**Background**

A purchasing group of public universities and research institutes buys laboratory equipment by tender. Its chemistry and biology groups need a bench-top pump that empties one or two syringes, side by side, at a set rate. It only infuses. The group expects to take 1,000 pumps a year. The maker is a small instrument builder with its own machining shop.

**Goals**

- Take syringes from 0.5 µl to 60 ml, with barrels 6.5 to 30 mm across outside and bores up to 26.72 mm, and empty a full 60 ml syringe in one run.
- Push with 129 N, on one plunger or shared by two.
- Deliver at least 80 ml/min from one 60 ml syringe.
- Advance in steps of 0.2 µm or less.
- Let the user bring the drive up to the plungers by hand, over the whole travel, within 5 s and without power. Freeing it takes 30 N at most.
- Stop and sound an alarm when a line is blocked.
- Give the user a limit of travel, set by hand, that holds the full thrust even if the controls fail.

**Constraints**

- Without syringes: 270 mm wide, 210 mm deep and 150 mm high at most, in every position of its moving parts. Mass up to 4 kg.
- 50 ml of water or buffer spilled on top must not reach a live part.
- Mains of 115 or 230 V through an IEC 60320 C14 inlet, changed over without opening the case; 25 W at most.
- Existing cables: nine-pin RS-232 at 9600 baud with 4-40 UNC screws, and foot switches on a USB-B plug whose contact joins the two data pins.
- Safety to EN 61010-1.
- Tools that pay off only at tens of thousands of parts a year are ruled out. One person assembles each pump at a bench with hand tools.

## Design

**1. What a full 60 ml syringe asks**

A 26.72 mm bore has 561 mm² of piston, so 60 ml takes 107 mm of travel. 80 ml/min is 143 mm/min; I set 160 mm/min, which gives 90 ml/min. 129 N is 0.23 MPa in one such syringe and half that in each of two. A 30 mm barrel puts its plunger 26 mm above the lead screw, so the thrust also tilts the pusher: 129 × 26 = 3.35 N m.

**2. Motor under the deck, panel on a slope**

Between the blocks lie 107 mm of travel, 16 mm for the empty plunger's stand-out, the 20 mm pusher and a 1 mm bush flange: 144 mm. With a 27 mm end block and a 51 mm holder the head is 222 mm long, in a 240 mm case. A motor in line adds 40 mm plus about 20 mm of coupling, which makes 282 mm with the same holder, against 270. It would also reach 21 mm below a screw that lies 11 mm above the deck. So the motor hangs below and drives by belt.

The 68 mm panel is too tall for an upright front under a deck 61 mm above the rim. Laid flat it would hold spills. It slopes at 45 degrees.

**3. The thrust closes inside the holder**

The barrels' flanges push the holder to the right, and the screw, fixed in the same holder, pulls it left. Fixing the screw in the end block would spread the blocks and load the rods' set screws.

An F5-12M thrust bearing (static rating 1.2 kN) takes infusion. A 695 ball bearing (static radial rating 430 N) on the other side of the holder's wall takes the reverse. One M5 locknut draws both onto that wall. The left 695 has 3 mm of float.

**4. Rods and bushes**

Two 6.3 mm rods lie 60 mm apart. Bush centres are 17.2 mm apart, so tilt loads each of four bushes with 3,350 / 17.2 / 2 = 97 N. At a friction of 0.08 to 0.1 that adds 31 to 39 N, so the nut carries 160 to 168 N. A single syringe in the front groove, with the nut's thread behind the screw's axis, raises this to about 180 N.

With their ends held fast, the rods bend enough to move the plunger about 0.03 mm; 4 mm rods would give six times that. The 0.08 mm of play in the bushes adds up to 0.1 mm, taken up once at the start of a run.

**5. Fine steps, and a motor that stalls on purpose**

A 1.5 mm lead, 200 steps, 32 microsteps and a 15:30 belt give 1.5 / 12,800 = 0.117 µm. Direct drive gives 0.234 µm and misses.

At a thread friction of 0.1 the screw needs 180 N × 3.6 mm × 0.167 = 0.108 N m, so the motor needs 0.054 N m plus losses. It can give 0.4 N m. Its current is cut back and calibrated to stall at 250 N on the nut. That stall is the overload guard. It moves with friction: about 210 N at 0.13 and 390 N at 0.04. For small syringes the controller cuts the current further.

A 25-slot disc on the motor shaft shows the stall. One slot is 0.03 mm of pusher travel.

**6. A nut that lets go under a thumb**

Running a closed nut back takes 112 / 160 min = 42 s. Instead, a brass slide crosses the pusher, threaded only behind the screw, and a button pushes it 2 mm clear.

The 3-degree flanks push the half nut out with 0.048 of the load, so a 20.6 N spring holds 430 N. A common 15-degree flank would need about 61 N at the 250 N stall, a spring three times as strong for the thumb to hold back while the pusher is set.

**7. One seat for all barrels**

The V-grooves are 22 mm wide and open at 120 degrees. At 90 degrees they would break into the belt's pocket. Barrels from 5.9 mm stand proud and are clamped; the clamps' 28 mm lift takes barrels up to 31.9 mm. The springs pull with 5 to 11 N.

**8. A stop that needs no electronics**

A limit switch fails with the controls. A slit steel collar on the front rod, drawn tight by one M4 screw, does not. Its 3 mm key is stowed in the end block. The collar sits 30 mm off the screw, so a stall against it also twists the pusher.

**9. Keeping liquid out**

A folded sheet case has corner seams to close, and separate bosses. The shell is one aluminium casting with 3 mm walls; in iron it would weigh well over twice as much. An O-ring under the holder surrounds the deck's belt, post and screw openings there. Two small ones under the end block surround its screws, as a spill would otherwise run down their holes, one of which lies above the transformer. The lead screw's bearings have rubber seals: liquid on the screw would pass an open one into the belt's opening. The bottom plate has a drain under each clamp post, and no board or mains part lies below them. One unbroken film covers keys, lamps and display window.

**10. Mains and signals**

A double-pole rocker cuts both poles. A slide selector puts the transformer's two primaries in parallel or series. The 2 A inlet fuse is too large to guard a 25 VA transformer, which therefore has its own thermal cut-out. The foot switch's socket gives a computer no device. No lead moves with the pusher.

**Making, at 1,000 a year**

- Shell: A356, gravity die cast deck up with 2 degrees of draft, milled, powder coated.
- Holder, end block, pusher, clamp arms: 6061-T6, milled and anodised. Bores that must line up are cut in one set-up.
- Lead screw: C45, turned, bearing seats ground. Rods: hardened shafting, ground and hard chromed.
- Nut slide and spring retainers: brass, turned. Button, posts and collar: stainless 303, turned. Knobs: 6061-T6, turned.
- Bottom plate, motor bracket, sensor disc: laser cut; the bracket has one bend.
- Overlay: polycarbonate film, embossed hot. Spacer and pane: laser-cut PET.
- Springs: stainless 304 wire, coiled. Main, key and port boards: FR4.
- Bought: motor, belt, pulleys, bearings, bushes, display, transformer, mains parts, connectors.

**Assembly and service**

1. Fit spring, slide, button and bushes to the pusher; pass the screw through with the button pressed; press on its bearings.
2. Fit dowels, posts and clamps to the holder.
3. Join end block, rods, pusher, collar and holder. Add thrust bearing, pulley with belt, locknut and the O-rings of holder and end block, which grease keeps in place.
4. Fit the rear-wall parts to the shell, then screw the head on from below.
5. Hook the motor's pulley into the belt. Slide the bracket along the holder's two dowels to tension it.
6. Fit display, keypad and port board.
7. Build transformer and main board on the bottom plate, plug in the leads and close.

For service the plate drops 60 mm on its leads; all but the earth lead then unplug.

**Check against the brief**

- Syringe range: met for barrels of 6.5 to 30 mm. Emptying a full 60 ml syringe in one run: met only if its empty plunger stands 11 to 16 mm out from the holder; a longer one goes in a few millilitres short. The group's 60 ml syringes must be measured; for longer ones, rods, screw and case can grow by up to 30 mm, at some cost in mass.
- 129 N: met on paper with two syringes. To be tested with one in the front groove: it needs about 180 N at the nut, against 168 N with two, so the drive is rated at 185 N. At a thread friction of 0.13 it stalls at 210 N, 30 N above the need.
- Flow: met, 90 ml/min. Step: met, 0.117 µm nominal; evenness to be tested.
- Hand setting: 5 s to be tested. Release force met at 24 N unloaded; missed under full thrust, at an estimated 50 N, and with one syringe in the front groove and a friction of 0.13 at thread and slide at 24 + 180 × (2 × 0.13 − 0.048) = 62 N. There is no latch, so the thumb stays on the button. A 3:1 lever has to work the button: 62 / 3 = 21 N, over 6 mm of thumb travel. Its pivot on the pusher, its return and its clearance above deck and slope have to be worked out.
- Blocked line: to be tested. The alarm's sounder isn't in the model yet; it has to be chosen and placed on the main board. At low flow the alarm comes late. Small glass syringes can burst at the stall force of large ones, so the controller sets the motor's current by the syringe chosen on the keypad. How low a stall force the thread's friction and the bearing seals' drag allow is to be tested; weaker syringes need a force sensor in the holder.
- Hand-set limit: the collar's grip at a stall is to be tested, also at the motor's full 0.4 N m, as the current's setting can fail with the controls. If the collar slips there, the driver needs a current limit that the controller can't raise.
- Size: met, 240 × 190 × 136 mm with the clamps raised and the rear one turned backward. Mass: met, 3.2 kg.
- Spills: to be tested. Liquid can also run down the rear wall over rocker, selector and inlet, which have no gaskets; a drip edge above them has to be worked out. Between liquid on the screw and the belt's opening stand only the right bearing's rubber seals and its fit in the holder. The seals' drag enters the motor's calibration. Screw and rods lie open and need wiping and grease.
- Mains: met, with a C14 inlet and a 115/230 V selector worked from outside. Power: met on paper, 21 V × 0.7 A = 15 W, which leaves 10 W of the 25 W for transformer losses.
- RS-232 and foot switch: sockets and wiring met; the link at 9600 baud to be tested.
- EN 61010-1: to be tested.
- Tooling: not shown, as it is not costed; the shell's die and the film's embossing tool have to be priced against 1,000 pumps a year. Bench assembly: met, with a hand-operated press for bushes, dowels, bearings and standoffs.

**Still to be drawn into the model that follows**

- Before release: the release lever, the sounder, the rear wall's drip edge.
- Only if the group's syringes call for it: the longer stroke, the force sensor.

design.py (build123d, millimetres) builds the pieces and their assembly, and ends with product, the parts list, where each made piece names the folder of its shop programs. Its other words: bodies: what moves as one, the first standing still; joins: how the copies of a body hold; joints: a tree, each at 0 in the pose drawn; after: joints that move first; holds_by: the pair that keeps a setting, or hand, or load; stops: copies that meet at the end of a range; couples: gears, screws, belts and cables; springs: their two ends; cables: drawn only; order: each copy with the way it comes from, and how far; show: about six seconds of the product at work; yearly: how many are made in a year; spec: the ratings, loads, sizes and flows of such a product; turn: leaves its place by turning; drives: what moves each axis; tools: tool points with their payload; tolerances: datums, sizes and fits that matter, by piece. Part 1 of 3:

FILE: design.py
"""Dual syringe pump: a stepper turns a lead screw, and one pusher drives two plungers."""

import functools
import math

from build123d import *


# Metric threads: pitch, tap drill and clearance hole
PITCH = {2.5: 0.45, 3: 0.5, 4: 0.7, 5: 0.8}
CORE = {2.5: 2.05, 3: 2.5, 4: 3.3, 5: 4.2}
CLEAR = {2.5: 2.9, 3: 3.4, 4: 4.5, 5: 5.5}
RUNOUT = 3  # pitches of drilled hole under a blind thread
EDGE = 0.4  # broken edges and lead-ins
GRIP = 0.04  # by which a plug or tab is thicker than what it is pushed into

# Case: x from the left side, y from the front lip, z from the bench
CASE_W, CASE_D = 240, 170
RIM_Z, DECK_Z = 8, 69
LIP_Z, SLOPE_ANGLE, RIDGE_Y = 20.5, 45, 57
DRAFT, CASE_R, RIM_R = 2, 3.5, 1.5
WALL, DECK_T, SLOPE_T, INSIDE_R = 3, 3.5, 5, 1.5
CEILING_Z = DECK_Z - DECK_T
BOSS_R, BOSS_IN, BOSS_TAP = 4, 8, 7
PLATE_T, PLATE_GAP, REBATE_IN, REBATE_R = 1.52, 0.3, 2, 3.2
FLOOR_Z = RIM_Z + PLATE_T
PLATE_SCREWS = [(x, y) for x in (BOSS_IN, CASE_W - BOSS_IN) for y in (BOSS_IN, CASE_D - BOSS_IN)]
FOOT_D, FOOT_IN = 20, 28
FEET = [(x, y) for x in (FOOT_IN, CASE_W - FOOT_IN) for y in (FOOT_IN, CASE_D - FOOT_IN)]
VENT_L, VENT_W, VENT_PITCH, VENT_COUNT, DRAIN_D = 24, 3, 7, 9, 3

# Front panel: x and y from the middle of the keypad, along the slope
PANEL_W, PANEL_H, PANEL_R, PANEL_UP, PANEL_GAP = 226, 68, 3, 39.5, 0.3
SEAT_EDGE = 0.3  # the rim of the keypad's seat is broken
FILM_T, PANE_T, KEY_SPACER_T, KEY_BOARD_T, SWITCH_H = 0.254, 1.5, 1, 0.8, 1.6  # film of 0.010 inch
KEY_RISE, KEY_TAPER = 0.85, 40  # each key lies 0.15 clear of the plunger of its 1.5 N switch as soldered, which travels 0.15 mm; a press takes about 4 N
# The film is soft enough that a switch which stands 0.19 mm too high still stays open
KEY_RIM, RUN_KEY_RIM = 0.25, 1.2  # free film round a key, and along the narrow run keys, so that all feel alike
RECESS = FILM_T + KEY_SPACER_T + KEY_BOARD_T
NUMBER_D, ARROW_D, RUN_KEY_W, RUN_KEY_H = 12.5, 11.5, 14.5, 8
NUMBER_X, NUMBER_STEP_X, NUMBER_STEP_Y = 84, 16, 14
ENTER_X, ENTER_Y, ARROW_STEP_X, ARROW_STEP_Y = -74.5, 6.5, 16.5, 13
RUN_Y, RUN_STEP = -20.5, 20.5
NUMBER_KEYS = [(NUMBER_X + (i - 1) * NUMBER_STEP_X, (1.5 - j) * NUMBER_STEP_Y) for j in range(4) for i in range(3)]
ARROW_KEYS = [(ENTER_X + i * ARROW_STEP_X, ENTER_Y + j * ARROW_STEP_Y) for i, j in ((0, 1), (-1, 0), (0, 0), (1, 0), (0, -1))]
RUN_KEYS = [(ENTER_X + i * RUN_STEP, RUN_Y) for i in (-1, 0, 1)]  # stop, pause, start
LAMP_D, LAMP_H, LAMP_DOME, LAMP_SHIFT = 2.8, 1.2, 3.6, (-9, 3.5)
LAMPS = [(-105.5, 23.5), *((x + LAMP_SHIFT[0], y + LAMP_SHIFT[1]) for x, y in RUN_KEYS)]  # power, stop, pause, run
WINDOW_X, WINDOW_W, WINDOW_H, WINDOW_R = 7, 87, 46, 1
# The pane lies on a ledge of the key board, 1.75 clear of the display's glass, and a finger's 10 N bends it 0.3
PANE_LEDGE, PANE_GAP, PILLOW_RIM = 2, 0.2, 0.75
PILLOW_RISE = PANE_T - KEY_SPACER_T  # of the film over pane and lamps
BEZEL_W, BEZEL_H, BEZEL_T, BEZEL_GAP = 96, 55, 8.5, 1
LCD_W, LCD_H, LCD_SPACER = 116, 60, 6
LCD_STUDS = [(WINDOW_X + i * 54, j * 25) for i in (-1, 1) for j in (-1, 1)]
LCD_SOCKET_X, PIN_W, PIN_TAIL, PIN_HOLE = 53, 0.64, 3.4, 1  # the header stands beside the bezel
TAIL, TAIL_SLOT = (NUMBER_X, 28.5), (24, 8)
SUNK_D, SUNK_H = 6.72, 1.86  # ISO 10642 M3 head
BOARD_T = 1.6

# Rear wall: from the left side, and above the rim
INLET, ROCKER, SELECTOR, USB = (37.5, 24), (37.5, 49.5), (69.5, 25), (101.5, 16.5)
SERIAL = (137, 16.5)
INLET_PITCH, INLET_W, INLET_H, INLET_FLAT, INLET_T = 36, 43, 32.5, 28, 3  # IEC 60320 C14
INLET_BODY, INLET_DEPTH, MOUTH_W, MOUTH_H, MOUTH_Y, MOUTH_DEPTH = (27, 30.5), 16, 24.5, 16.3, 4.5, 16
INLET_PINS, PIN_L, EARTH_PIN_L = [(-7, 2.5), (7, 2.5), (0, 6.5)], 12, 15  # live, neutral, earth, seen from outside
DRAWER_W, DRAWER_H, DRAWER_Y, DRAWER_L, FUSE_D, FUSE_L, FUSE_Z = 23.5, 9, -10.3, 16, 5, 20, (-2, -9)
ROCKER_BEZEL, ROCKER_BODY, ROCKER_DEPTH, ROCKER_TILT = (21, 15), (19, 13), 11, 9
# The wall is milled to a land behind the switch, 2.14 thick with its coat; the barbs' two steps catch walls of up to 2.2 and 2.6
ROCKER_LAND, LAND_T, BARB_STEPS, BARB_W, BARB_L = (24, 12), 2, [(0.5, 2.2), (0.8, 2.6)], 6, 7
ROCKER_TABS = [(x, y) for y in (-3.5, 3.5) for x in (7, 0)]  # live in, live out, neutral in, neutral out
TAB_W, TAB_T, TAB_L, SLEEVE_L = 4.8, 0.8, 7, 11  # DIN 46244 tabs
SELECTOR_PITCH, SELECTOR_H, SELECTOR_END_W, SELECTOR_MID, SELECTOR_T = 28.5, 35, 11, (13, 22.5), 0.8
SELECTOR_BODY, SELECTOR_DEPTH, SLIDER, SLIDER_THROW = (12, 19), 10, (6, 11.5), 3
SELECTOR_LUGS = [(i * 3, j * 6) for i in (-1, 1) for j in (-1, 0, 1)]
USB_W, USB_H, USB_L, USB_Y = 12, 11, 16.5, 169.2  # USB 2.0 standard-B
USB_LEGS, USB_LEGS_BACK, USB_LEG_HOLE = 12, 10.3, 2.3
SERIAL_PITCH, SERIAL_FLANGE, SERIAL_BODY = 25, (30.8, 12.5, 0.8), (19, 10.8)  # DE-9
SERIAL_STEP, SERIAL_ROW, SERIAL_PINS = 2.77, 1.42, (2, 3, 5)  # TIA-574: data out, data in, signal ground
JACK_D, JACK_H, JACK_STUD = 2.845, 5, 6  # 4-40 UNC for the cable's screws
PAD_WALL, PAD_Z, MAINS_PADS, SERIAL_PAD = 4.5, 13.5, [(BOSS_IN, 23), (52, 76)], (114.5, 155)  # thicker wall where it is tapped: x from, to
CUTOUT_GAP, CUTOUT_R = 0.2, 0.8  # corners rounded by the cutter

# Pump head: y and z from the lead screw's axis
SCREW_Y, AXIS_H = 118, 11
SCREW_Z = DECK_Z + AXIS_H
END_X, HOLDER_X, PUSHER_X, COLLAR_X = 36, 180, 103, 162
BLOCK_W, END_L, END_H, END_R = 90, 27, 20, 1.5
HOLDER_L, HOLDER_H, HOLDER_R = 51, 26, 2
PUSHER_T, PUSHER_W, PUSHER_H, PUSHER_R, PUSHER_GAP, PUSHER_HOLE = 20, 84, 41.5, 2, 1.5, 10
ROD_Y, ROD_BORE, ROD_D, ROD_DEPTH, ROD_SET = 30, 6.35, 6.3, 10, 6
ROD_CHAMFER = 0.8  # clears the last 0.5 of a seat, which the reamer doesn't reach
ROD_L = HOLDER_X - END_X + 2 * ROD_DEPTH  # the rods bottom in both blocks, and so space them
BUSH_SEAT, BUSH_D, BUSH_BORE, BUSH_L, BUSH_FLANGE_D, BUSH_FLANGE_T = 7.94, 7.97, 6.38, 3.8, 11.1, 1  # 1/4 x 5/16 x 3/16 inch
GROOVE_Y, GROOVE_W, GROOVE_ANGLE = 18, 22, 120
GROOVE_DEPTH = GROOVE_W / 2 / math.tan(math.radians(GROOVE_ANGLE / 2))
# Two 695 bearings are tight on the screw. The left one floats in its H7 seat. The right one and a thrust bearing have the holder's wall between them,
# and a locknut behind the pulley draws both onto it: the screw is fixed both ways, whatever the lengths of rods, screw and seats
BEARING_BORE, BEARING_D, BEARING_W, BEARING_SEAT, BEARING_FLOAT = 5, 13, 4, 13.01, 3
JOURNAL_D = 5.006  # held to h5, which makes it 5 k5: this fit alone keeps the left bearing on the screw
BEARING_RELIEF, RELIEF_DEPTH, JOURNAL_HOLE = 9, 0.5, 6
THRUST_X, THRUST_D, THRUST_W, THRUST_RACE = 6.7, 12, 4, 1.2  # F5-12M, static rating 1.2 kN
BLOCK_TAP = 10  # for M4 x 12, the one length under the deck
END_SCREWS = [(-8, s * 21) for s in (-1, 1)]
HOLDER_SCREWS, BRACKET_SCREWS = [(x, s * 37) for x in (25, 42) for s in (-1, 1)], [(17, -17.5), (36, 20)]
# The dowels place the holder, and go on through the deck to guide the motor bracket
DOWEL_X, DOWEL_Y, DOWEL_D, DOWEL_L, DOWEL_DEPTH, DOWEL_HOLE = 45, 21, 3, 14, 7, 3.2
DOWEL_SEAT = 2.98  # tight on the m6 pins, which hang from the holder with nothing under them
DOWELS = [(DOWEL_X, s * DOWEL_Y) for s in (-1, 1)]
BELT_POCKET, BELT_POCKET_TOP, POCKET_R = (THRUST_X, 47, -11.2, 11.2), 11.2, 3.5  # x0, x1, y0, y1
BELT_WAY, BELT_WAY_TOP, BELT_SLOT = (8, 43, 0, 14), 2, (9, 26, -8, 20)
SEAL_CORD, SEAL_IN, SEAL_R, SEAL_GROOVE_W, SEAL_GROOVE_DEPTH = 1, 1.7, 5, 1.3, 0.8  # O-ring round the deck's openings
SCREW_SEAL_BORE, SCREW_SEAL_SEAT = 5, 7.1  # O-rings of the same cord round the end block's screws
HEX_KEY_AF, HEX_KEY_LONG, HEX_KEY_SHORT, HEX_KEY_BEND = 3, 66, 23, 4.5  # ISO 2936
KEY_SLOT_L, KEY_SLOT_W, KEY_SLOT_Z, KEY_HOLE = 18.5, 4, 5.5 - AXIS_H, 3.8
KEY_SLOT_DEPTH, KEY_BEND_L, KEY_BEND_DEPTH = 2.5, 7, 6  # the slot's floor keeps the key 0.5 clear of the pusher
KEY_HOLE_X, KEY_TOP = KEY_SLOT_W / 2 - KEY_SLOT_L, KEY_SLOT_Z + KEY_HOLE / 2
KEY_POCKET, MAGNET_D, MAGNET_T, MAGNET_HOLE, MAGNET_Y = (-20.5, -12.5, -23, 15), 6, 3, 6.1, -15

# Lead screw, 8 x 1.5, and its release nut; nearly square flanks of 3 degrees keep the nut in with a light spring
SCREW_D, LEAD, ROOT_D, ROOT_W, THREAD_ANGLE, NECK_D, NECK_L = 8, 1.5, 6.2, 0.75, 6, 6.1, 2.5
SHOULDER_D, SHOULDER_L, STUB_D = 7, 0.8, 4.98  # the right bearing slips over the stub as far as its seat
NUT_BORE, NUT_ROOT_D = 6.5, 8.1  # the screw's crests bear in the nut before the flanks can wedge
NUT_PHASE = (END_X - PUSHER_X + LEAD / 2) % LEAD
FREE_END_L, DRIVE_END_L, STUB_L, FLAT_L, FLAT_DEPTH = 4.5, 32, 23, 4.5, 0.5  # beyond the stub, M5 for the locknut
SPAN = HOLDER_X - END_X
SLIDE_BORE, SLIDE_D, SLIDE_TAIL, RELEASE, ROD_SLOT = 12, 11.94, 10, 2, (9.8, 6.8)
RELEASE_W, RELEASE_R, TEETH_FROM = 8.6, 1.6, 3  # the opening leaves teeth over 41 degrees to each side
RELEASE_L = TEETH_FROM + RELEASE + RELEASE_W / 2
SLIDE_NOSE = PUSHER_W / 2 + RELEASE
NUT_SPRING = dict(wire=1, outer=10, active_coils=7, free_length=26.5, fitted_length=14.5)
BUTTON_D, BUTTON_L, BUTTON_EDGE, BUTTON_STUD, M5_RELIEF_D = 16, 5, 0.8, 7, 3.7
COLLAR_D, COLLAR_L, COLLAR_EDGE, COLLAR_SLIT, COLLAR_HINGE = 20, 10, 0.6, 1, 2
COLLAR_SCREW_Y, COLLAR_SEAT, COLLAR_SINK = 6.5, 2.9, 7.4

# Barrel clamps
POST_X, POST_Y, POST_BORE, POST_D, LIFT, FRONT_SWING = 14.5, 37, 6, 5.95, 28, 55
POST_GUIDE, POST_WELL, POST_STUD = 14, 9.5, 7.5
POST_L = POST_GUIDE + LIFT
STUD_RELIEF_D, STUD_RELIEF_L = 2.9, 2
ARM_W, ARM_L, ARM_T, ARM_HUB_T, ARM_STEP_R, ARM_R, ARM_HOLE = 20, 34, 5, 3, 13, 2, 4.1
KNOB_D, KNOB_H, KNOB_RIM, KNOB_NECK, KNOB_EDGE, KNOB_TAP = 20, 10, 5, 12, 0.6, 5.6
RETAINER_D, RETAINER_L, RETAINER_HEAD_D, RETAINER_HEAD_T, RETAINER_TAP = 7, 19, 9, 3, 8.6
CLAMP_SPRING = dict(wire=0.7, outer=8.9, active_coils=18, free_length=70, fitted_length=LIFT + RETAINER_L)
HOLDER_TOP = DECK_Z + HOLDER_H
POSTS = [(HOLDER_X + POST_X, SCREW_Y + s * POST_Y) for s in (-1, 1)]

# Belt drive under the holder: x from the motor's face
MOTOR_X, MOTOR_W, MOTOR_L, MOTOR_HOLES, MOTOR_PILOT, MOTOR_SHAFT = 174, 42.3, 40, 31, 22, 25  # NEMA 17
BELT_PITCH, BELT_L, BELT_W, BELT_T = 2, 132, 6, 0.63  # GT2
MOTOR_TEETH, SCREW_TEETH, TEETH_W, HUB_D, HUB_L, HUB_BORE, FLANGE_D = 15, 30, 7, 13, 7, 5.02, 21
CENTRES, BELT_LEAN, TENSION = 43.2, 18, 5  # the belt leans back, so that the bracket tightens it as it slides along the deck
MOTOR_Y, MOTOR_Z = SCREW_Y + CENTRES * math.sin(math.radians(BELT_LEAN)), SCREW_Z - CENTRES * math.cos(math.radians(BELT_LEAN))
BRACKET_T, BRACKET_R, BRACKET_W, BRACKET_FOOT, BRACKET_CORNER, PILOT_HOLE = 2.28, 2.5, 46, 21, 3, 22.3
BRACKET_EAR, BRACKET_EAR_FOOT, BRACKET_LIP, BRACKET_REAR, BRACKET_SLOT = 41, 15, 14, 15, 4.3
BRACKET_WINDOW = (BRACKET_LIP, 34, -21, 9)  # for the belt: x0, x1, y0, y1
BRACKET_L = HOLDER_X + DOWEL_X - DOWEL_D / 2 - MOTOR_X  # to the edge that slides along both dowels
BRACKET_H = CEILING_Z - MOTOR_Z
STANDOFF_L, STANDOFF_D = 8, 4.2
DISC_D, DISC_T, DISC_BORE, DISC_SLOTS, DISC_SLOT, DISC_TRACK = 38, 0.46, 5.1, 25, (5, 1.6), 14.5
SENSOR_Y, SENSOR_PITCH, SENSOR_T = 25.5, 19, 3
DISC_X = STANDOFF_L + (SENSOR_T - DISC_T) / 2
BELT_X = DISC_X + DISC_T + HUB_L + TEETH_W / 2

# Electrics on the bottom plate and the rear wall; nothing live lies under the holder
TOROID, TOROID_D, TOROID_BORE, TOROID_H, PAD_T, DISH_D, DISH_T = (39, 84), 64, 20, 33, 1, 52, 1.2
MAIN_BOARD, MAIN_LEFT, MAIN_RIGHT, MAIN_D, MAIN_R = (132, 60), -56, 48, 64, 2
MAIN_HOLES = [(x, s * (MAIN_D / 2 - 4)) for x in (MAIN_LEFT + 4, MAIN_RIGHT - 4) for s in (-1, 1)]
VENTS = [MAIN_BOARD, (MOTOR_X - MOTOR_L / 2, MOTOR_Y)]
BOARD_HOLE = 3.2
SERIES = {"XH": (2.5, 4.9, 5.75, 7, 9.8), "PH": (2, 3.9, 4.5, 6, 8), "GH": (1.25, 4.5, 4.25, 4.2, 7.3)}  # JST: pitch, length of the ends, width, height, with plug
SOCKETS = {  # series, ways, x, y; no plug fits another lead's socket
    "supply": ("XH", 2, -49, 15), "trigger": ("XH", 3, -42, 27), "serial": ("XH", 5, -28.3, 27), "display": ("XH", 8, -8, 27),
    "motor": ("XH", 4, 12, 27), "sensor": ("PH", 3, 40, 10), "keypad": ("GH", 14, 28, -24),
}
PORT_W, PORT_D, PORT_Y, PORT_HOLE_X, PORT_SOCKET = 35, 26, 153, 13, (0, -8.5)
PORT_Z = RIM_Z + USB[1] - USB_H / 2
PORT_SCREWS = [(USB[0] + s * PORT_HOLE_X, CASE_D - BOSS_IN) for s in (-1, 1)]
EARTH_SCREW, EARTH_STUD, LUG_T, LUG_L, STAR_T = (BOSS_IN + 1, 132), (24, 151), 0.8, 15, 0.6
PRIMARY, PRIMARY_W, PRIMARY_L, PRIMARY_PLUG_W, PRIMARY_PLUG_L, PRIMARY_NOSE, PRIMARY_PITCH, CLIP_T = (50, 124), 11, 22, 9.6, 10, 9.6, 4.2, 1.5  # Mini-Fit 2 x 2

# Service loops, all but the earth lead's tied to the deck's underside clear of the drive; the bottom plate comes 60 mm away, and all but the earth lead then unplug
TIE_BASE, TIE_H, TIE_BORE, TIE_W, TIE_T = 12, 4, 4, 2.5, 1
TIE_Z = CEILING_Z - TIE_H
LOOPS = {
    "primary": [(67, 142, 37), (65, 123, 47), (52, 96, TIE_Z), (30, 81, 61), (17, 83, 57), (9, 92, 49), (10, 108, 36), (17, 117, 26)],
    "earth": [(40, 140, 23), (51, 138, 34), (58, 142, 36), (62, 147, 32), (61, 151, 23)],
    "motor": [(139, 97, 49), (142, 93, 57), (150, 91, TIE_Z), (159, 93, 47), (141, 104, 29), (128, 106, 36), (128, 99, 43), (136, 91, 41)],
    "sensor": [(182, 92, 42), (179, 88, 46), (170, 81, TIE_Z), (166, 71, 54), (172, 63, 49), (196, 50, 51), (199, 52, 41), (179, 65, 36)],
    "serial": [(128, 152, 34), (117, 140, 59), (111, 135, TIE_Z), (96, 129, 47), (101, 130, 30), (111, 127, 26), (119, 119, 30), (117, 104, 39), (114, 98, 40)],
    "trigger": [(89, 128, 60), (84, 123, TIE_Z), (75, 115, 50), (84, 122, 33), (97, 123, 34), (103, 116, 40), (102, 107, 44)],
    "display": [(153, 74, 43), (145, 79, 50), (130, 88, 59), (119, 92, TIE_Z), (90, 92, 60), (85, 81, 54), (96, 73, 47), (114, 81, 41)],
    "keypad": [(191, 64, 53), (182, 64, 53), (155, 72, TIE_Z), (132, 81, 59), (121, 70, 50), (126, 58, 45), (145, 50, 42)],
}

# Frames that pieces are placed by
TO_RIGHT, TO_LEFT, TO_FRONT, TO_BACK, DOWN = Rot(0, 90, 0), Rot(0, -90, 0), Rot(90, 0, 0), Rot(-90, 0, 0), Rot(180, 0, 0)
PANEL = Pos(CASE_W / 2, 0, LIP_Z) * Rot(SLOPE_ANGLE, 0, 0) * Pos(0, PANEL_UP)
REAR = Pos(0, CASE_D, RIM_Z) * Rot(DRAFT - 90, 0, 0) * Rot(0, 0, 180)
MOTOR = Pos(MOTOR_X, MOTOR_Y, MOTOR_Z)


def on_axis(x, y=0, z=0):
    return Pos(x, SCREW_Y + y, SCREW_Z + z)


def on_rear(spot, x=0, y=0, z=0):
    """A place on the rear wall as seen from behind, z outward."""
    return REAR * Pos(x - spot[0], y + spot[1], z)


def half_section(*points):
    """The (radius, z) outline of a turned piece."""
    with BuildSketch(Plane.XZ) as outline:
        Polygon(*points, align=None)
    return outline.sketch


def pocket(z, x0, x1, y0, y1):
    with BuildSketch(Plane.XY.offset(z)) as outline:
        with Locations(((x0 + x1) / 2, (y0 + y1) / 2)):
            RectangleRounded(x1 - x0, y1 - y0, POCKET_R)
    return outline.sketch


def tapped(d, depth):
    """Sizes of a blind tapped hole: the thread, and the tap drill below it."""
    return dict(radius=CORE[d] / 2, counter_bore_radius=d / 2, counter_bore_depth=depth, depth=depth + RUNOUT * PITCH[d])


def led_in(d, depth):
    """Sizes of a bore with a lead-in."""
    return dict(radius=d / 2, counter_sink_radius=d / 2 + EDGE, depth=depth, counter_sink_angle=90)


UP, UNDER = (Align.CENTER, Align.CENTER, Align.MIN), (Align.CENTER, Align.CENTER, Align.MAX)


# ---------------------------------------------------------------- case


def wedge(wall, deck_t, slope_t, bottom):
    """The case's outside, or with walls the room inside it."""
    lean, rise = math.tan(math.radians(DRAFT)), math.tan(math.radians(SLOPE_ANGLE))
    drop = slope_t / math.cos(math.radians(SLOPE_ANGLE))
    inset = lambda z: wall + (z - RIM_Z) * lean
    lip = (LIP_Z - drop + rise * inset(0)) / (1 - rise * lean)
    ridge, deck = LIP_Z - drop + rise * RIDGE_Y, DECK_Z - deck_t
    with BuildPart() as body:
        with BuildSketch(Plane.YZ):
            Polygon((inset(bottom), bottom), (CASE_D - inset(bottom), bottom), (CASE_D - inset(deck), deck),
                    (RIDGE_Y + (ridge - deck) / rise, deck), (RIDGE_Y, ridge), (inset(lip), lip), align=None)
        extrude(amount=CASE_W)
        with BuildSketch(Plane.XZ):
            top = ridge + 1
            Polygon((inset(bottom), bottom), (CASE_W - inset(bottom), bottom), (CASE_W - inset(top), top), (inset(top), top), align=None)
        extrude(amount=-CASE_D, mode=Mode.INTERSECT)
    return body.part


@functools.cache
def case_outside():
    with BuildPart() as body:
        add(wedge(0, 0, 0, RIM_Z))
        fillet([e for e in body.edges() if e.bounding_box().max.Z > RIM_Z + 1], CASE_R)
    return body.part


def wall_pads(z, spans):
    """Sections of the pads on the rear wall, with ramps at their sides."""
    y, ramp = CASE_D - PAD_WALL - (z - RIM_Z) * math.tan(math.radians(DRAFT)), 2 * (PAD_WALL - WALL)
    with BuildSketch(Plane.XY.offset(z)) as pads:
        for x0, x1 in spans:
            Polygon((x0, y), (x1, y), (x1 + ramp, y + ramp), (x0 - ramp, y + ramp), align=None)
    return pads.sketch


@functools.cache
def case_room(stock=0):
    """The hollow, less the bosses and pads that hang from the deck along the walls."""
    reach = 2 * (BOSS_IN + BOSS_R)
    with BuildPart() as room:
        add(wedge(WALL, DECK_T, SLOPE_T, RIM_Z - 2))
        with BuildSketch(Plane.XY.offset(FLOOR_Z - stock)):
            with Locations(*[(x, y) for x in (0, CASE_W) for y in (0, CASE_D)]):
                RectangleRounded(reach, reach, BOSS_R)
        extrude(amount=DECK_Z, taper=-DRAFT, mode=Mode.SUBTRACT)
        with BuildSketch(Plane.XY.offset(PORT_Z)):
            with Locations(*[(x, CASE_D) for x, y in PORT_SCREWS]):
                SlotCenterToCenter(2 * BOSS_IN, 2 * BOSS_R - 1, rotation=90)
            with Locations((0, EARTH_SCREW[1])):
                SlotCenterToCenter(2 * EARTH_SCREW[0], 2 * BOSS_R)
        extrude(amount=DECK_Z, taper=-DRAFT, mode=Mode.SUBTRACT)
        for z, spans in ((PAD_Z, MAINS_PADS), (PORT_Z, [SERIAL_PAD])):
            extrude(wall_pads(z, spans), amount=DECK_Z, dir=(0, -math.tan(math.radians(DRAFT)), 1), mode=Mode.SUBTRACT)
        on_wall = lambda p: min(p.X, CASE_W - p.X, CASE_D - p.Y) < 2 * WALL
        roots = [e for e in room.edges().filter_by(GeomType.LINE) if e.bounding_box().size.Z > CEILING_Z / 2 and on_wall(e.center())]
        roof = [f for f in room.faces() if f.normal_at().Z > 0.5 and f.bounding_box().max.Z > PORT_Z + 1]
        fillet({*roots, *(e for f in roof for e in f.edges())}, INSIDE_R)
    return room.part


def selector_outline(gap=0):
    with BuildSketch() as outline:
        RectangleRounded(SELECTOR_END_W + 2 * gap, SELECTOR_H + 2 * gap, 1.5 + gap)
        RectangleRounded(SELECTOR_MID[0] + 2 * gap, SELECTOR_MID[1] + 2 * gap, CUTOUT_R)
    return outline.sketch


REAR_CUTOUTS = [(INLET, INLET_BODY), (ROCKER, ROCKER_BODY), (SELECTOR, SELECTOR_BODY), (USB, (USB_W, USB_H + EDGE)), (SERIAL, SERIAL_BODY)]
REAR_HOLES = [(x + s * pitch / 2, y) for (x, y), pitch in ((INLET, INLET_PITCH), (SERIAL, SERIAL_PITCH)) for s in (-1, 1)]
SELECTOR_HOLES = [(SELECTOR[0], SELECTOR[1] + s * SELECTOR_PITCH / 2) for s in (-1, 1)]
REAR_HOLE_D, CUTOUT_DEPTH = 3.2, PAD_WALL + EDGE
DECK_HOLES = {
    CLEAR[4]: [(END_X + x, SCREW_Y + y) for x, y in END_SCREWS] + [(HOLDER_X + x, SCREW_Y + y) for x, y in HOLDER_SCREWS + BRACKET_SCREWS],
    DOWEL_HOLE: [(HOLDER_X + x, SCREW_Y + y) for x, y in DOWELS],
    POST_WELL: POSTS,
}


def make_shell():
    with BuildPart() as shell:
        add(case_outside())
        fillet(shell.edges().group_by(Axis.Z)[0], RIM_R)
        add(case_room(), mode=Mode.SUBTRACT)
        # Rebate for the bottom plate, and the bosses' threads
        with BuildSketch(Plane.XY.offset(FLOOR_Z)):
            with Locations((CASE_W / 2, CASE_D / 2)):
                RectangleRounded(CASE_W - 2 * REBATE_IN, CASE_D - 2 * REBATE_IN, REBATE_R)
        extrude(amount=-FLOOR_Z, mode=Mode.SUBTRACT)
        with Locations(*[Pos(x, y, FLOOR_Z) * DOWN for x, y in PLATE_SCREWS], *[Pos(x, y, PORT_Z) * DOWN for x, y in PORT_SCREWS]):
            CounterBoreHole(**tapped(3, BOSS_TAP + 1))
        with Locations(Pos(*EARTH_SCREW, PORT_Z) * DOWN):
            CounterBoreHole(**tapped(4, BOSS_TAP + 1))
        # Deck: screws, dowels, clamp posts and belt
        for d, spots in DECK_HOLES.items():
            with Locations(*[(x, y, DECK_Z) for x, y in spots]):
                Cylinder(d / 2, DECK_T + INSIDE_R, align=UNDER, mode=Mode.SUBTRACT)
        extrude(Pos(HOLDER_X, SCREW_Y) * pocket(DECK_Z, *BELT_SLOT), amount=-DECK_T, mode=Mode.SUBTRACT)
        # Slope: the keypad's seat, the display's opening and studs, the tail's slot
        with BuildSketch(PANEL):
            RectangleRounded(PANEL_W + 2 * PANEL_GAP, PANEL_H + 2 * PANEL_GAP, PANEL_R + PANEL_GAP)
        extrude(amount=-RECESS, mode=Mode.SUBTRACT)
        chamfer(shell.edges(Select.LAST).group_by(Axis(PANEL))[-1], SEAT_EDGE)
        with BuildSketch(PANEL):
            with Locations((WINDOW_X, 0)):
                RectangleRounded(BEZEL_W + 2 * BEZEL_GAP, BEZEL_H + 2 * BEZEL_GAP, POCKET_R)
            with Locations(TAIL):
                RectangleRounded(*TAIL_SLOT, POCKET_R)
        extrude(amount=-SLOPE_T, mode=Mode.SUBTRACT)
        with Locations(*[PANEL * Pos(x, y, -RECESS) for x, y in LCD_STUDS]):
            CounterSinkHole(CLEAR[3] / 2, SUNK_D / 2, SLOPE_T, 90)
        # Rear wall
        with BuildSketch(REAR):
            for (x, y), (w, h) in REAR_CUTOUTS:
                with Locations((-x, y)):
                    RectangleRounded(w + 2 * CUTOUT_GAP, h + 2 * CUTOUT_GAP, CUTOUT_R)
            for d, spots in ((3, REAR_HOLES), (2.5, SELECTOR_HOLES)):  # tapped
                with Locations(*[(-x, y) for x, y in spots]):
                    Circle(d / 2)
        extrude(amount=-CUTOUT_DEPTH, mode=Mode.SUBTRACT)
        extrude(on_rear(SELECTOR) * selector_outline(CUTOUT_GAP), amount=-SELECTOR_T, mode=Mode.SUBTRACT)
        with BuildSketch(on_rear(ROCKER, z=-LAND_T)):
            SlotOverall(*ROCKER_LAND)
        extrude(amount=LAND_T - WALL, mode=Mode.SUBTRACT)
    return shell.part


def make_bottom_plate():
    inset = REBATE_IN + PLATE_GAP
    with BuildPart() as plate:
        with BuildSketch():
            with Locations((CASE_W / 2, CASE_D / 2)):
                RectangleRounded(CASE_W - 2 * inset, CASE_D - 2 * inset, REBATE_R)
            with Locations(*PLATE_SCREWS):
                Circle(CLEAR[3] / 2, mode=Mode.SUBTRACT)
            with Locations(MAIN_BOARD), Locations(*MAIN_HOLES):
                Circle(STANDOFF_D / 2, mode=Mode.SUBTRACT)
            with Locations(TOROID):
                Circle(CLEAR[5] / 2, mode=Mode.SUBTRACT)
            with Locations(EARTH_STUD):
                Circle(4 / 2, mode=Mode.SUBTRACT)
            with Locations(*POSTS):  # what creeps down a clamp post drains here
                Circle(DRAIN_D / 2, mode=Mode.SUBTRACT)
            with Locations(*VENTS), GridLocations(VENT_PITCH, 0, VENT_COUNT, 1):
                SlotOverall(VENT_L, VENT_W, rotation=90, mode=Mode.SUBTRACT)
        extrude(amount=PLATE_T)
    return plate.part


# ---------------------------------------------------------------- keypad and display


def pane_outline(out=0):
    with BuildSketch() as outline:
        RectangleRounded(WINDOW_W + 2 * (PANE_LEDGE + out), WINDOW_H + 2 * (PANE_LEDGE + out), WINDOW_R + out)
    return outline.sketch


def embossed(top):
    """The keypad's face with its twenty raised keys and its pillows over pane and lamps, solid up to the height top."""
    with BuildPart() as face:
        with BuildSketch(Plane.XY.offset(top)):
            RectangleRounded(PANEL_W + 2 * (FILM_T - top), PANEL_H + 2 * (FILM_T - top), PANEL_R)
        extrude(amount=-FILM_T)
        less = 2 * (FILM_T - top) * math.tan(math.radians((90 - KEY_TAPER) / 2))
        with BuildSketch(Plane.XY.offset(top)):
            with Locations(*NUMBER_KEYS):
                Circle((NUMBER_D - less) / 2)
            with Locations(*ARROW_KEYS):
                Circle((ARROW_D - less) / 2)
            with Locations(*RUN_KEYS):
                SlotOverall(RUN_KEY_W - less, RUN_KEY_H - less)
        extrude(amount=KEY_RISE, taper=KEY_TAPER)
        with BuildSketch(Plane.XY.offset(top)):
            with Locations((WINDOW_X, 0)):
                add(pane_outline(PILLOW_RIM - less / 2))
            with Locations(*LAMPS):
                Circle((LAMP_DOME - less) / 2)
        extrude(amount=PILLOW_RISE, taper=KEY_TAPER)
    return face.part


def make_keypad_overlay():
    """One unbroken film seals keys, window and lamps."""
    with BuildPart() as overlay:
        add(embossed(FILM_T))
        add(embossed(0), mode=Mode.SUBTRACT)
    return overlay.part


def make_key_spacer():
    with BuildPart() as spacer:
        with BuildSketch():
            RectangleRounded(PANEL_W, PANEL_H, PANEL_R)
            with Locations((WINDOW_X, 0)):
                add(pane_outline(PANE_GAP), mode=Mode.SUBTRACT)
            for d, spots in ((NUMBER_D + 2 * KEY_RIM, NUMBER_KEYS), (ARROW_D + 2 * KEY_RIM, ARROW_KEYS), (LAMP_D + EDGE / 2, LAMPS)):
                with Locations(*spots):
                    Circle(d / 2, mode=Mode.SUBTRACT)
            with Locations(*RUN_KEYS):
                SlotOverall(RUN_KEY_W + KEY_RIM, RUN_KEY_H + 2 * RUN_KEY_RIM, mode=Mode.SUBTRACT)
        extrude(amount=KEY_SPACER_T)
    return spacer.part


def make_window_pane():
    with BuildPart() as pane:
        extrude(pane_outline(), amount=PANE_T)
    return pane.part


def make_key_board():
    with BuildPart() as board:
        with BuildSketch():
            RectangleRounded(PANEL_W, PANEL_H, PANEL_R)
            with Locations((WINDOW_X, 0)):
                RectangleRounded(WINDOW_W, WINDOW_H, WINDOW_R, mode=Mode.SUBTRACT)
        extrude(amount=KEY_BOARD_T)
    return board.part


def make_lamp():
    with BuildPart() as lamp:
        Cylinder(LAMP_D / 2, LAMP_H, align=UP)
        fillet(lamp.edges().sort_by(Axis.Z)[-1], EDGE)
    return lamp.part


def make_display_board():
    with BuildPart() as board:
        Box(LCD_W, LCD_H, BOARD_T, align=UNDER)
        with Locations(*[(x - WINDOW_X, y) for x, y in LCD_STUDS]):
            Hole(BOARD_HOLE / 2)
        with Locations(*[(LCD_SOCKET_X, y) for y in contacts("display")]):
            Hole(PIN_HOLE / 2)
        with Locations((0, -4, -BOARD_T)), GridLocations(30, 0, 3, 1):
            Box(14, 14, 1.4, align=UNDER)
    return board.part


def make_display_bezel():
    with BuildPart() as bezel:
        Box(BEZEL_W, BEZEL_H, BEZEL_T, align=UP)
        fillet(bezel.edges().filter_by(Axis.Z), 1)
        Box(BEZEL_W - 1, BEZEL_H - 1, BEZEL_T - 0.5, align=UP, mode=Mode.SUBTRACT)
        Box(WINDOW_W, WINDOW_H, BEZEL_T, align=UP, mode=Mode.SUBTRACT)
    return bezel.part


def make_display_glass():
    with BuildPart() as glass:
        Box(BEZEL_W - 1, BEZEL_H - 1, BEZEL_T - 0.5, align=UP)
    return glass.part


# ---------------------------------------------------------------- pump head


def block(x0, length, width, z0, height, radius, all_round=False, grooves=()):
    """A block across the lead screw, with rounded shoulders, V-grooves if it holds barrels, and broken face edges."""
    with BuildPart() as bar:
        with BuildSketch(Plane.YZ.offset(x0)) as outline:
            with Locations((0, z0 + height / 2)):
                Rectangle(width, height)
            fillet(outline.vertices() if all_round else outline.vertices().group_by(Axis.Y)[-1], radius)
            for y in grooves:
                with Locations((y, z0 + height)):
                    Polygon((-GROOVE_W / 2, 0), (0, -GROOVE_DEPTH), (GROOVE_W / 2, 0), align=None, mode=Mode.SUBTRACT)
        extrude(amount=length)
        chamfer([e for f in bar.faces().filter_by(Axis.X) for e in f.edges()], EDGE)
    return bar.part


def make_end_block():
    with BuildPart() as end:
        add(block(-END_L, END_L, BLOCK_W, -AXIS_H, END_H, END_R))
        with Locations(TO_RIGHT):
            CounterSinkHole(**led_in(BEARING_SEAT, BEARING_W + BEARING_FLOAT))
        with Locations(*[Pos(0, s * ROD_Y) * TO_RIGHT for s in (-1, 1)]):
            CounterSinkHole(**led_in(ROD_BORE, ROD_DEPTH))
        # From below: room for the hex key's tip and its magnet, and the threads, those for the deck's screws with an O-ring's seat at the mouth
        extrude(pocket(-AXIS_H, *KEY_POCKET), amount=AXIS_H + KEY_TOP, mode=Mode.SUBTRACT)
        with Locations((KEY_HOLE_X, MAGNET_Y, KEY_TOP)):
            Cylinder(MAGNET_HOLE / 2, MAGNET_T, align=UP, mode=Mode.SUBTRACT)
        with Locations(*[Pos(x, y, -AXIS_H) * DOWN for x, y in END_SCREWS]):
            Cylinder(SCREW_SEAL_SEAT / 2, SEAL_GROOVE_DEPTH, align=UNDER, mode=Mode.SUBTRACT)
            CounterBoreHole(**tapped(4, BLOCK_TAP))
        with Locations(*[Pos(-ROD_SET, s * ROD_Y, -AXIS_H) for s in (-1, 1)]):
            Cylinder(4 / 2, AXIS_H, align=UP, mode=Mode.SUBTRACT)
        # Stowage for the hex key: a slot with a broken edge, deeper at the key's bend
        rear = Plane.XZ.offset(-BLOCK_W / 2)
        for length, depth in ((2 * KEY_SLOT_L, KEY_SLOT_DEPTH), (KEY_BEND_L, KEY_BEND_DEPTH)):
            with BuildSketch(rear):
                with Locations((length / 2 - KEY_SLOT_L, KEY_SLOT_Z)):
                    SlotOverall(length, KEY_SLOT_W)
            extrude(amount=depth, mode=Mode.SUBTRACT)
        with BuildSketch(rear):
            with Locations((0, KEY_SLOT_Z)):
                SlotOverall(2 * KEY_SLOT_L + EDGE, KEY_SLOT_W + EDGE)
        extrude(amount=EDGE, taper=45, mode=Mode.SUBTRACT)
        with Locations(Pos(KEY_HOLE_X, BLOCK_W / 2, KEY_SLOT_Z) * TO_BACK):
            Cylinder(KEY_HOLE / 2, BLOCK_W / 2, align=UNDER, mode=Mode.SUBTRACT)
    return end.part


def seal_line(z, out=0):
    """The field that the holder's O-ring encloses."""
    with BuildSketch(Plane.XY.offset(z)) as field:
        with Locations((HOLDER_L / 2, 0)):
            RectangleRounded(HOLDER_L - 2 * (SEAL_IN - out), BLOCK_W - 2 * (SEAL_IN - out), SEAL_R + out)
    return field.sketch


def make_holder():
    with BuildPart() as holder:
        add(block(0, HOLDER_L, BLOCK_W, -AXIS_H, HOLDER_H, HOLDER_R, grooves=(-GROOVE_Y, GROOVE_Y)))
        with Locations(TO_LEFT):
            CounterSinkHole(**led_in(BEARING_SEAT, BEARING_W))
            CounterBoreHole(JOURNAL_HOLE / 2, BEARING_RELIEF / 2, BEARING_W + RELIEF_DEPTH, THRUST_X + 1)
        with Locations(*[Pos(0, s * ROD_Y) * TO_LEFT for s in (-1, 1)]):
            CounterSinkHole(**led_in(ROD_BORE, ROD_DEPTH))
        # From below: room for thrust bearing, pulley, locknut and belt, the seal's groove, the clamps' guides and spring wells, dowels and threads
        for room, roof in ((BELT_POCKET, BELT_POCKET_TOP), (BELT_WAY, BELT_WAY_TOP)):
            extrude(pocket(-AXIS_H, *room), amount=AXIS_H + roof, mode=Mode.SUBTRACT)
        groove = seal_line(-AXIS_H, SEAL_GROOVE_W / 2) - seal_line(-AXIS_H, -SEAL_GROOVE_W / 2)
        extrude(groove, amount=SEAL_GROOVE_DEPTH, mode=Mode.SUBTRACT)
        with Locations(*[Pos(POST_X, s * POST_Y, -AXIS_H) * DOWN for s in (-1, 1)]):
            CounterBoreHole(POST_BORE / 2, POST_WELL / 2, HOLDER_H - POST_GUIDE)
        with Locations(*[Pos(x, y, -AXIS_H) * DOWN for x, y in HOLDER_SCREWS + BRACKET_SCREWS]):
            CounterBoreHole(**tapped(4, BLOCK_TAP))
        with Locations(*[Pos(x, y, -AXIS_H) * DOWN for x, y in DOWELS]):
            CounterSinkHole(**led_in(DOWEL_SEAT, DOWEL_DEPTH + 1))
        with Locations(*[Pos(ROD_SET, s * ROD_Y, -AXIS_H) for s in (-1, 1)]):
            Cylinder(4 / 2, AXIS_H, align=UP, mode=Mode.SUBTRACT)
    return holder.part


def make_deck_seal():
    line = seal_line(0).wire()
    with BuildPart() as seal:
        with BuildSketch(Plane(line @ 0, z_dir=line % 0)):
            Circle(SEAL_CORD / 2)
        sweep(path=line)
    return seal.part


def make_screw_seal():
    with BuildPart() as ring:
        Torus((SCREW_SEAL_BORE + SEAL_CORD) / 2, SEAL_CORD / 2)
    return ring.part


SLIDE_DEPTH = PUSHER_W / 2 + SLIDE_TAIL + NUT_SPRING["fitted_length"]


def make_pusher():
    with BuildPart() as pusher:
        add(block(-PUSHER_T / 2, PUSHER_T, PUSHER_W, PUSHER_GAP - AXIS_H, PUSHER_H, PUSHER_R, all_round=True))
        for d, y in ((BUSH_SEAT, -ROD_Y), (PUSHER_HOLE, 0), (BUSH_SEAT, ROD_Y)):
            with Locations(*[Pos(0, y) * side * Pos(0, 0, PUSHER_T / 2) for side in (TO_LEFT, TO_RIGHT)]):
                CounterSinkHole(**led_in(d, PUSHER_T / 2))
        with Locations(Pos(0, -PUSHER_W / 2) * TO_FRONT):
            CounterSinkHole(**led_in(SLIDE_BORE, SLIDE_DEPTH))
    return pusher.part


def make_bush():
    r, bore, flange = BUSH_D / 2, BUSH_BORE / 2, BUSH_FLANGE_D / 2
    with BuildPart() as bush:
        revolve(half_section((bore, -BUSH_FLANGE_T), (flange, -BUSH_FLANGE_T), (flange, 0), (r, 0), (r, BUSH_L - EDGE), (r - EDGE / 2, BUSH_L), (bore, BUSH_L)))
    return bush.part


def make_guide_rod():
    with BuildPart() as rod:
        Cylinder(ROD_D / 2, ROD_L, align=UP)
        chamfer(rod.edges().filter_by(GeomType.CIRCLE), ROD_CHAMFER)
    return rod.part


def thread_groove(root, beyond):
    """One right-hand turn of the trapezoidal groove, from its root's radius to beyond the crest."""
    flare = ROOT_W / 2 + abs(beyond - root) * math.tan(math.radians(THREAD_ANGLE / 2))
    with BuildPart() as turn:
        with BuildLine():
            Helix(LEAD, LEAD, root)
        sweep(half_section((root, -ROOT_W / 2), (beyond, -flare), (beyond, flare), (root, ROOT_W / 2)), is_frenet=True)
    return turn.part


def make_lead_screw():
    """From the left shoulder at z = 0; the two seats are ground k5 for 695 bearings."""
    stub, journal, shoulder, neck, crest = STUB_D / 2, JOURNAL_D / 2, SHOULDER_D / 2, NECK_D / 2, SCREW_D / 2
    run_out, stub_end, end, stud, relief = SHOULDER_L + NECK_L, SPAN + STUB_L, SPAN + DRIVE_END_L, 5 / 2, M5_RELIEF_D / 2
    free_end = [(0, -FREE_END_L), (journal - EDGE, -FREE_END_L), (journal, EDGE - FREE_END_L)]
    steps = [(journal, 0), (shoulder, 0), (shoulder, SHOULDER_L), (neck, SHOULDER_L), (neck, run_out), (shoulder, run_out), (crest, run_out + crest - shoulder)]
    drive_end = [(journal, SPAN + BEARING_W), (stub, SPAN + BEARING_W), (stub, stub_end), (relief, stub_end), (relief, stub_end + STUD_RELIEF_L),
                 (stud, stub_end + STUD_RELIEF_L), (stud, end - EDGE), (stud - EDGE, end), (0, end)]
    with BuildPart() as screw:
        revolve(half_section(*free_end, *steps, *((r, SPAN - z) for r, z in reversed(steps)), *drive_end))
        with Locations((BEARING_BORE / 2 - FLAT_DEPTH, 0, stub_end)):  # for the pulley's set screw
            Box(FLAT_DEPTH, BEARING_BORE, FLAT_L, align=(Align.MIN, Align.CENTER, Align.MAX), mode=Mode.SUBTRACT)
        with Locations(*[(0, 0, k * LEAD) for k in range(2, round(SPAN / LEAD) - 2)]):
            add(thread_groove(ROOT_D / 2, crest + EDGE), mode=Mode.SUBTRACT)
    return screw.part


def tube(d, bore, length):
    with BuildPart() as ring:
        Cylinder(d / 2, length, align=UP)
        Hole(bore / 2)
    return ring.part


def make_nut_slide():
    """A half nut: a narrow arc of thread behind the screw, and an opening before it; the front rod passes through the slot."""
    with BuildPart() as slide:
        with Locations((0, 0, -SLIDE_NOSE)):
            Cylinder(SLIDE_D / 2, SLIDE_NOSE + SLIDE_TAIL, align=UP)
        chamfer(slide.edges().filter_by(GeomType.CIRCLE), EDGE)
        turns = math.ceil(SLIDE_D / 2 / LEAD)
        with Locations(*[Plane.YZ.offset(NUT_PHASE + k * LEAD) for k in range(-turns - 2, turns)]):
            add(thread_groove(NUT_ROOT_D / 2, NUT_BORE / 2 - EDGE), mode=Mode.SUBTRACT)
        with BuildSketch(Plane.YZ):
            Circle(NUT_BORE / 2)
            with Locations((0, TEETH_FROM - RELEASE_L / 2)):
                RectangleRounded(RELEASE_W, RELEASE_L, RELEASE_R)
            with Locations((0, -ROD_Y - RELEASE / 2)):
                SlotOverall(*ROD_SLOT, rotation=90)
        extrude(amount=SLIDE_D, both=True, mode=Mode.SUBTRACT)
        with Locations((0, 0, -SLIDE_NOSE)):
            Cylinder(5 / 2, SLIDE_NOSE - ROD_Y - RELEASE / 2, align=UP, mode=Mode.SUBTRACT)
    return slide.part


def make_release_button():
    r, stud, relief = BUTTON_D / 2, 5 / 2, M5_RELIEF_D / 2
    with BuildPart() as button:
        revolve(half_section((0, -BUTTON_L), (r - BUTTON_EDGE, -BUTTON_L), (r, BUTTON_EDGE - BUTTON_L), (r, -EDGE), (r - EDGE, 0), (relief, 0),
                             (relief, STUD_RELIEF_L), (stud, STUD_RELIEF_L), (stud, BUTTON_STUD - EDGE), (stud - EDGE, BUTTON_STUD), (0, BUTTON_STUD)))
    return button.part


def coil(wire, outer, fitted_length, **_):
    return tube(outer, outer - 2 * wire, fitted_length)


def make_nut_spring():
    return coil(**NUT_SPRING)


def make_clamp_spring():
    return coil(**CLAMP_SPRING)


def make_safety_collar():
    """Slit nearly through, so that one screw draws it tight on the rod."""
    with BuildPart() as collar:
        Cylinder(COLLAR_D / 2, COLLAR_L)
        chamfer(collar.edges().filter_by(GeomType.CIRCLE), COLLAR_EDGE)
        Hole(ROD_BORE / 2)
        with Locations((0, -COLLAR_HINGE)):
            Box(COLLAR_SLIT, COLLAR_D, COLLAR_L, mode=Mode.SUBTRACT)
        for d, start in ((4, -COLLAR_D), (CLEAR[4], 0), (COLLAR_SINK, COLLAR_SEAT)):
            with Locations(Pos(start, -COLLAR_SCREW_Y) * TO_RIGHT):
                Cylinder(d / 2, COLLAR_D, align=UP, mode=Mode.SUBTRACT)
    return collar.part


def make_clamp_arm():
    with BuildPart() as arm:
        with BuildSketch() as outline:
            Rectangle(ARM_W, ARM_L, align=(Align.CENTER, Align.MIN))
            fillet(outline.vertices().group_by(Axis.Y)[-1], ARM_R)
            Circle(ARM_W / 2)
            Circle(ARM_HOLE / 2, mode=Mode.SUBTRACT)
        extrude(amount=ARM_T)
        with Locations((0, 0, ARM_HUB_T)):
            Cylinder(ARM_STEP_R, ARM_T, align=UP, mode=Mode.SUBTRACT)
    return arm.part

def make_clamp_knob():
    r, neck, under = KNOB_D / 2, KNOB_NECK / 2, KNOB_H - KNOB_RIM
    with BuildPart() as knob:
        revolve(half_section((0, 0), (neck, 0), (neck, under), (r - KNOB_EDGE, under), (r, under + KNOB_EDGE), (r, KNOB_H - KNOB_EDGE), (r - KNOB_EDGE, KNOB_H), (0, KNOB_H)))
        with Locations(DOWN):
            CounterBoreHole(**tapped(4, KNOB_TAP))
    return knob.part


def make_clamp_post():
    """The same M4 stud at both ends."""
    half, stud, relief = POST_L / 2, 4 / 2, STUD_RELIEF_D / 2
    with BuildPart() as post:
        revolve(half_section((0, 0), (POST_D / 2, 0), (POST_D / 2, half), (relief, half), (relief, half + STUD_RELIEF_L), (stud, half + STUD_RELIEF_L),
                             (stud, half + POST_STUD - EDGE), (stud - EDGE, half + POST_STUD), (0, half + POST_STUD)))
        mirror(about=Plane.XY)
    return post.part


def make_spring_retainer():
    """Seats the spring; its top face ends the clamp's lift."""
    with BuildPart() as retainer:
        Cylinder(RETAINER_D / 2, RETAINER_L, align=UNDER)
        with Locations((0, 0, -RETAINER_L)):
            Cylinder(RETAINER_HEAD_D / 2, RETAINER_HEAD_T, align=UNDER)
        CounterBoreHole(**tapped(4, RETAINER_TAP))
    return retainer.part


def make_hex_key():
    with BuildPart() as key:
        with BuildLine() as path:
            FilletPolyline((0, HEX_KEY_AF / 2 - HEX_KEY_LONG), (0, 0), (HEX_KEY_SHORT - HEX_KEY_AF / 2, 0), radius=HEX_KEY_BEND)
        with BuildSketch(Plane(path.line @ 0, x_dir=(0, 0, 1), z_dir=(0, 1, 0))):
            RegularPolygon(HEX_KEY_AF / 2, 6, major_radius=False)
        sweep()
    return key.part


# ---------------------------------------------------------------- drive

MOTOR_SCREWS = [(i * MOTOR_HOLES / 2, j * MOTOR_HOLES / 2) for i in (-1, 1) for j in (-1, 1)]
BRACKET_HOLES = [(HOLDER_X + x - MOTOR_X, SCREW_Y + y - MOTOR_Y) for x, y in BRACKET_SCREWS]
SENSOR_POSTS = [(-SENSOR_Y, s * SENSOR_PITCH / 2) for s in (-1, 1)]
MOTOR_TAP, ROTOR_D, ROTOR_L, ROTOR_Z, LEAD_Z = 4.5, 24, 20, -MOTOR_L / 2, 5 - MOTOR_L


def bracket_leg(top):
    """The upright that carries the motor and the sensor."""
    half = BRACKET_W / 2
    with BuildSketch() as leg:
        Polygon((-half, -BRACKET_FOOT), (half, -BRACKET_FOOT), (half, top), (-BRACKET_EAR, top), (-BRACKET_EAR, -BRACKET_EAR_FOOT), (-half, -BRACKET_EAR_FOOT), align=None)
        fillet([v for v in leg.vertices() if v.Y < 0], BRACKET_CORNER - 1)
        Circle(PILOT_HOLE / 2, mode=Mode.SUBTRACT)
        with Locations(*MOTOR_SCREWS):
            Circle(CLEAR[3] / 2, mode=Mode.SUBTRACT)
        with Locations(*SENSOR_POSTS):
            Circle(STANDOFF_D / 2, mode=Mode.SUBTRACT)
    return leg.sketch


def bracket_foot(start):
    """The foot under the deck frames the belt. Its slots set the tension, and its far edge, on the holder's dowels, keeps the motor parallel to the screw."""
    front, rear = -BRACKET_EAR, BRACKET_W / 2
    with BuildSketch() as foot:
        Polygon((start, front), (BRACKET_L, front), (BRACKET_L, BRACKET_REAR), (BRACKET_LIP, BRACKET_REAR), (BRACKET_LIP, rear), (start, rear), align=None)
        fillet([v for v in foot.vertices() if v.X > start + 1], BRACKET_CORNER)
        add(pocket(0, *BRACKET_WINDOW), mode=Mode.SUBTRACT)
        with Locations(*BRACKET_HOLES):
            SlotCenterToCenter(TENSION, BRACKET_SLOT, rotation=90, mode=Mode.SUBTRACT)
    return foot.sketch


def make_motor_bracket():
    outer = BRACKET_R + BRACKET_T
    with BuildPart() as bracket:
        extrude(Plane.YZ * bracket_leg(BRACKET_H - outer), amount=BRACKET_T)
        root = bracket.faces().group_by(Axis.Z)[-1]
        revolve(root, Axis((outer, 0, BRACKET_H - outer), (0, 1, 0)), 90)
        extrude(Plane.XY.offset(BRACKET_H) * bracket_foot(outer), amount=-BRACKET_T)
    return bracket.part


def make_stepper():
    with BuildPart() as stator:
        Box(MOTOR_W, MOTOR_W, MOTOR_L, align=UNDER)
        chamfer(stator.edges().filter_by(Axis.Z), 4)
        Cylinder(MOTOR_PILOT / 2, 2, align=UP)
        with Locations((0, -MOTOR_W / 2, LEAD_Z)):
            Box(10, 4, 6)
        with Locations(*MOTOR_SCREWS):
            Cylinder(3 / 2, MOTOR_TAP, align=UNDER, mode=Mode.SUBTRACT)
        Hole(BEARING_BORE / 2 + 0.02)
        with Locations((0, 0, ROTOR_Z)):
            Cylinder(ROTOR_D / 2 + 0.2, ROTOR_L + 0.2, mode=Mode.SUBTRACT)
    return stator.part


def make_stepper_rotor():
    with BuildPart() as rotor:
        with Locations((0, 0, MOTOR_SHAFT)):
            Cylinder(BEARING_BORE / 2, MOTOR_SHAFT + MOTOR_L - 1, align=UNDER)
        with Locations((0, 0, ROTOR_Z)):
            Cylinder(ROTOR_D / 2, ROTOR_L)
        with Locations((BEARING_BORE / 2 - FLAT_DEPTH, 0, MOTOR_SHAFT)):
            Box(FLAT_DEPTH, BEARING_BORE, 15, align=(Align.MIN, Align.CENTER, Align.MAX), mode=Mode.SUBTRACT)
    return rotor.part


def tip_radius(teeth):
    return teeth * BELT_PITCH / (2 * math.pi) - 0.25


HUB_SCREW_Z = (TEETH_W + HUB_L) / 2


def pulley(teeth, flanged):
    """A GT2 pulley about the middle of its teeth; the large one's flange and the small one's hub guide the belt from opposite sides."""
    with BuildPart() as wheel:
        with BuildSketch():
            Circle(tip_radius(teeth))
            with PolarLocations(tip_radius(teeth) - 0.15, teeth):
                Circle(0.6, mode=Mode.SUBTRACT)
        extrude(amount=TEETH_W / 2, both=True)
        with Locations((0, 0, TEETH_W / 2)):
            Cylinder(HUB_D / 2, HUB_L, align=UP)
            if flanged:
                Cylinder(FLANGE_D / 2, 1, align=UP)
        Hole(HUB_BORE / 2)
        with Locations(Pos(0, 0, HUB_SCREW_Z) * TO_RIGHT):
            Cylinder(3 / 2, HUB_D, align=UP, mode=Mode.SUBTRACT)
    return wheel.part


def make_belt():
    small, large = tip_radius(MOTOR_TEETH), tip_radius(SCREW_TEETH)
    sin = (large - small) / CENTRES
    cos = math.sqrt(1 - sin * sin)
    with BuildPart() as belt:
        with BuildSketch(Plane.YZ):
            for more, mode in ((BELT_T, Mode.ADD), (0, Mode.SUBTRACT)):
                r, big = small + more, large + more
                with BuildLine():
                    low = ThreePointArc((-r * cos, -r * sin), (0, -r), (r * cos, -r * sin))
                    high = ThreePointArc((big * cos, CENTRES - big * sin), (0, CENTRES + big), (-big * cos, CENTRES - big * sin))
                    Line(low @ 1, high @ 0)
                    Line(high @ 1, low @ 0)
                make_face(mode=mode)
        extrude(amount=BELT_W / 2, both=True)
    return belt.part


def make_sensor_disc():
    with BuildPart() as disc:
        with BuildSketch():
            Circle(DISC_D / 2)
            Circle(DISC_BORE / 2, mode=Mode.SUBTRACT)
            with PolarLocations(DISC_TRACK, DISC_SLOTS):
                SlotOverall(*DISC_SLOT, mode=Mode.SUBTRACT)
        extrude(amount=DISC_T)
    return disc.part


SENSOR_TAIL = 6


def make_stall_sensor():
    """A T-shaped fork: the flange lies in the plane of the disc, the jaws point to +y."""
    with BuildPart() as sensor:
        with BuildSketch():
            RectangleRounded(SENSOR_PITCH + 7, 7, 2)
            with GridLocations(SENSOR_PITCH, 0, 2, 1):
                Circle(BOARD_HOLE / 2, mode=Mode.SUBTRACT)
        extrude(amount=SENSOR_T)
        with Locations((0, -SENSOR_TAIL, SENSOR_T / 2)):
            Box(7, SENSOR_TAIL + 13.5, 13.4, align=(Align.CENTER, Align.MIN, Align.CENTER))
        with Locations((0, 4.5, SENSOR_T / 2)):
            Box(7, 9, 5, align=(Align.CENTER, Align.MIN, Align.CENTER), mode=Mode.SUBTRACT)
    return sensor.part


# ---------------------------------------------------------------- mains parts and ports


def make_inlet():
    ear = INLET_W / 2 + 0.9
    with BuildPart() as inlet:
        with BuildSketch() as flange:
            Polygon((ear, 0), (INLET_FLAT / 2, INLET_H / 2), (-INLET_FLAT / 2, INLET_H / 2), (-ear, 0), (-INLET_FLAT / 2, -INLET_H / 2), (INLET_FLAT / 2, -INLET_H / 2), align=None)
            fillet(flange.vertices(), 4)
        extrude(amount=INLET_T)
        fillet(inlet.edges().group_by(Axis.Z)[-1], EDGE)
        with BuildSketch():
            RectangleRounded(INLET_BODY[0] + 0.5, INLET_BODY[1] - 0.5, 2)
        extrude(amount=INLET_T + 0.5)
        fillet(inlet.edges().group_by(Axis.Z)[-1], EDGE)
        with BuildSketch():
            RectangleRounded(*INLET_BODY, 2)
        extrude(amount=-INLET_DEPTH)
        face = Plane.XY.offset(INLET_T + 0.5)
        with BuildSketch(face) as mouth:
            with Locations((0, MOUTH_Y)):
                Rectangle(MOUTH_W, MOUTH_H)
            chamfer(mouth.vertices().group_by(Axis.Y)[-1], 4.8)
            fillet(mouth.vertices().group_by(Axis.Y)[0], 2)
        extrude(amount=-MOUTH_DEPTH, mode=Mode.SUBTRACT)
        extrude(face * drawer_outline(), amount=-DRAWER_L, mode=Mode.SUBTRACT)
        with Locations((0, 0, INLET_T)), GridLocations(INLET_PITCH, 0, 2, 1):
            CounterBoreHole(REAR_HOLE_D / 2, 3, 1.5)
        with Locations(*INLET_PINS):
            Box(2, 4, 2 * INLET_DEPTH, mode=Mode.SUBTRACT)
    return inlet.part


def inlet_pin(length):
    """From the back of the inlet; it stands so far above the mouth's floor."""
    with BuildPart() as pin:
        Box(2, 4, INLET_DEPTH + INLET_T + 0.5 - MOUTH_DEPTH + length, align=UP)
        chamfer(pin.edges().group_by(Axis.Z)[-1], 0.6)
        Box(TAB_T, TAB_W, TAB_L, align=UNDER)
    return pin.part
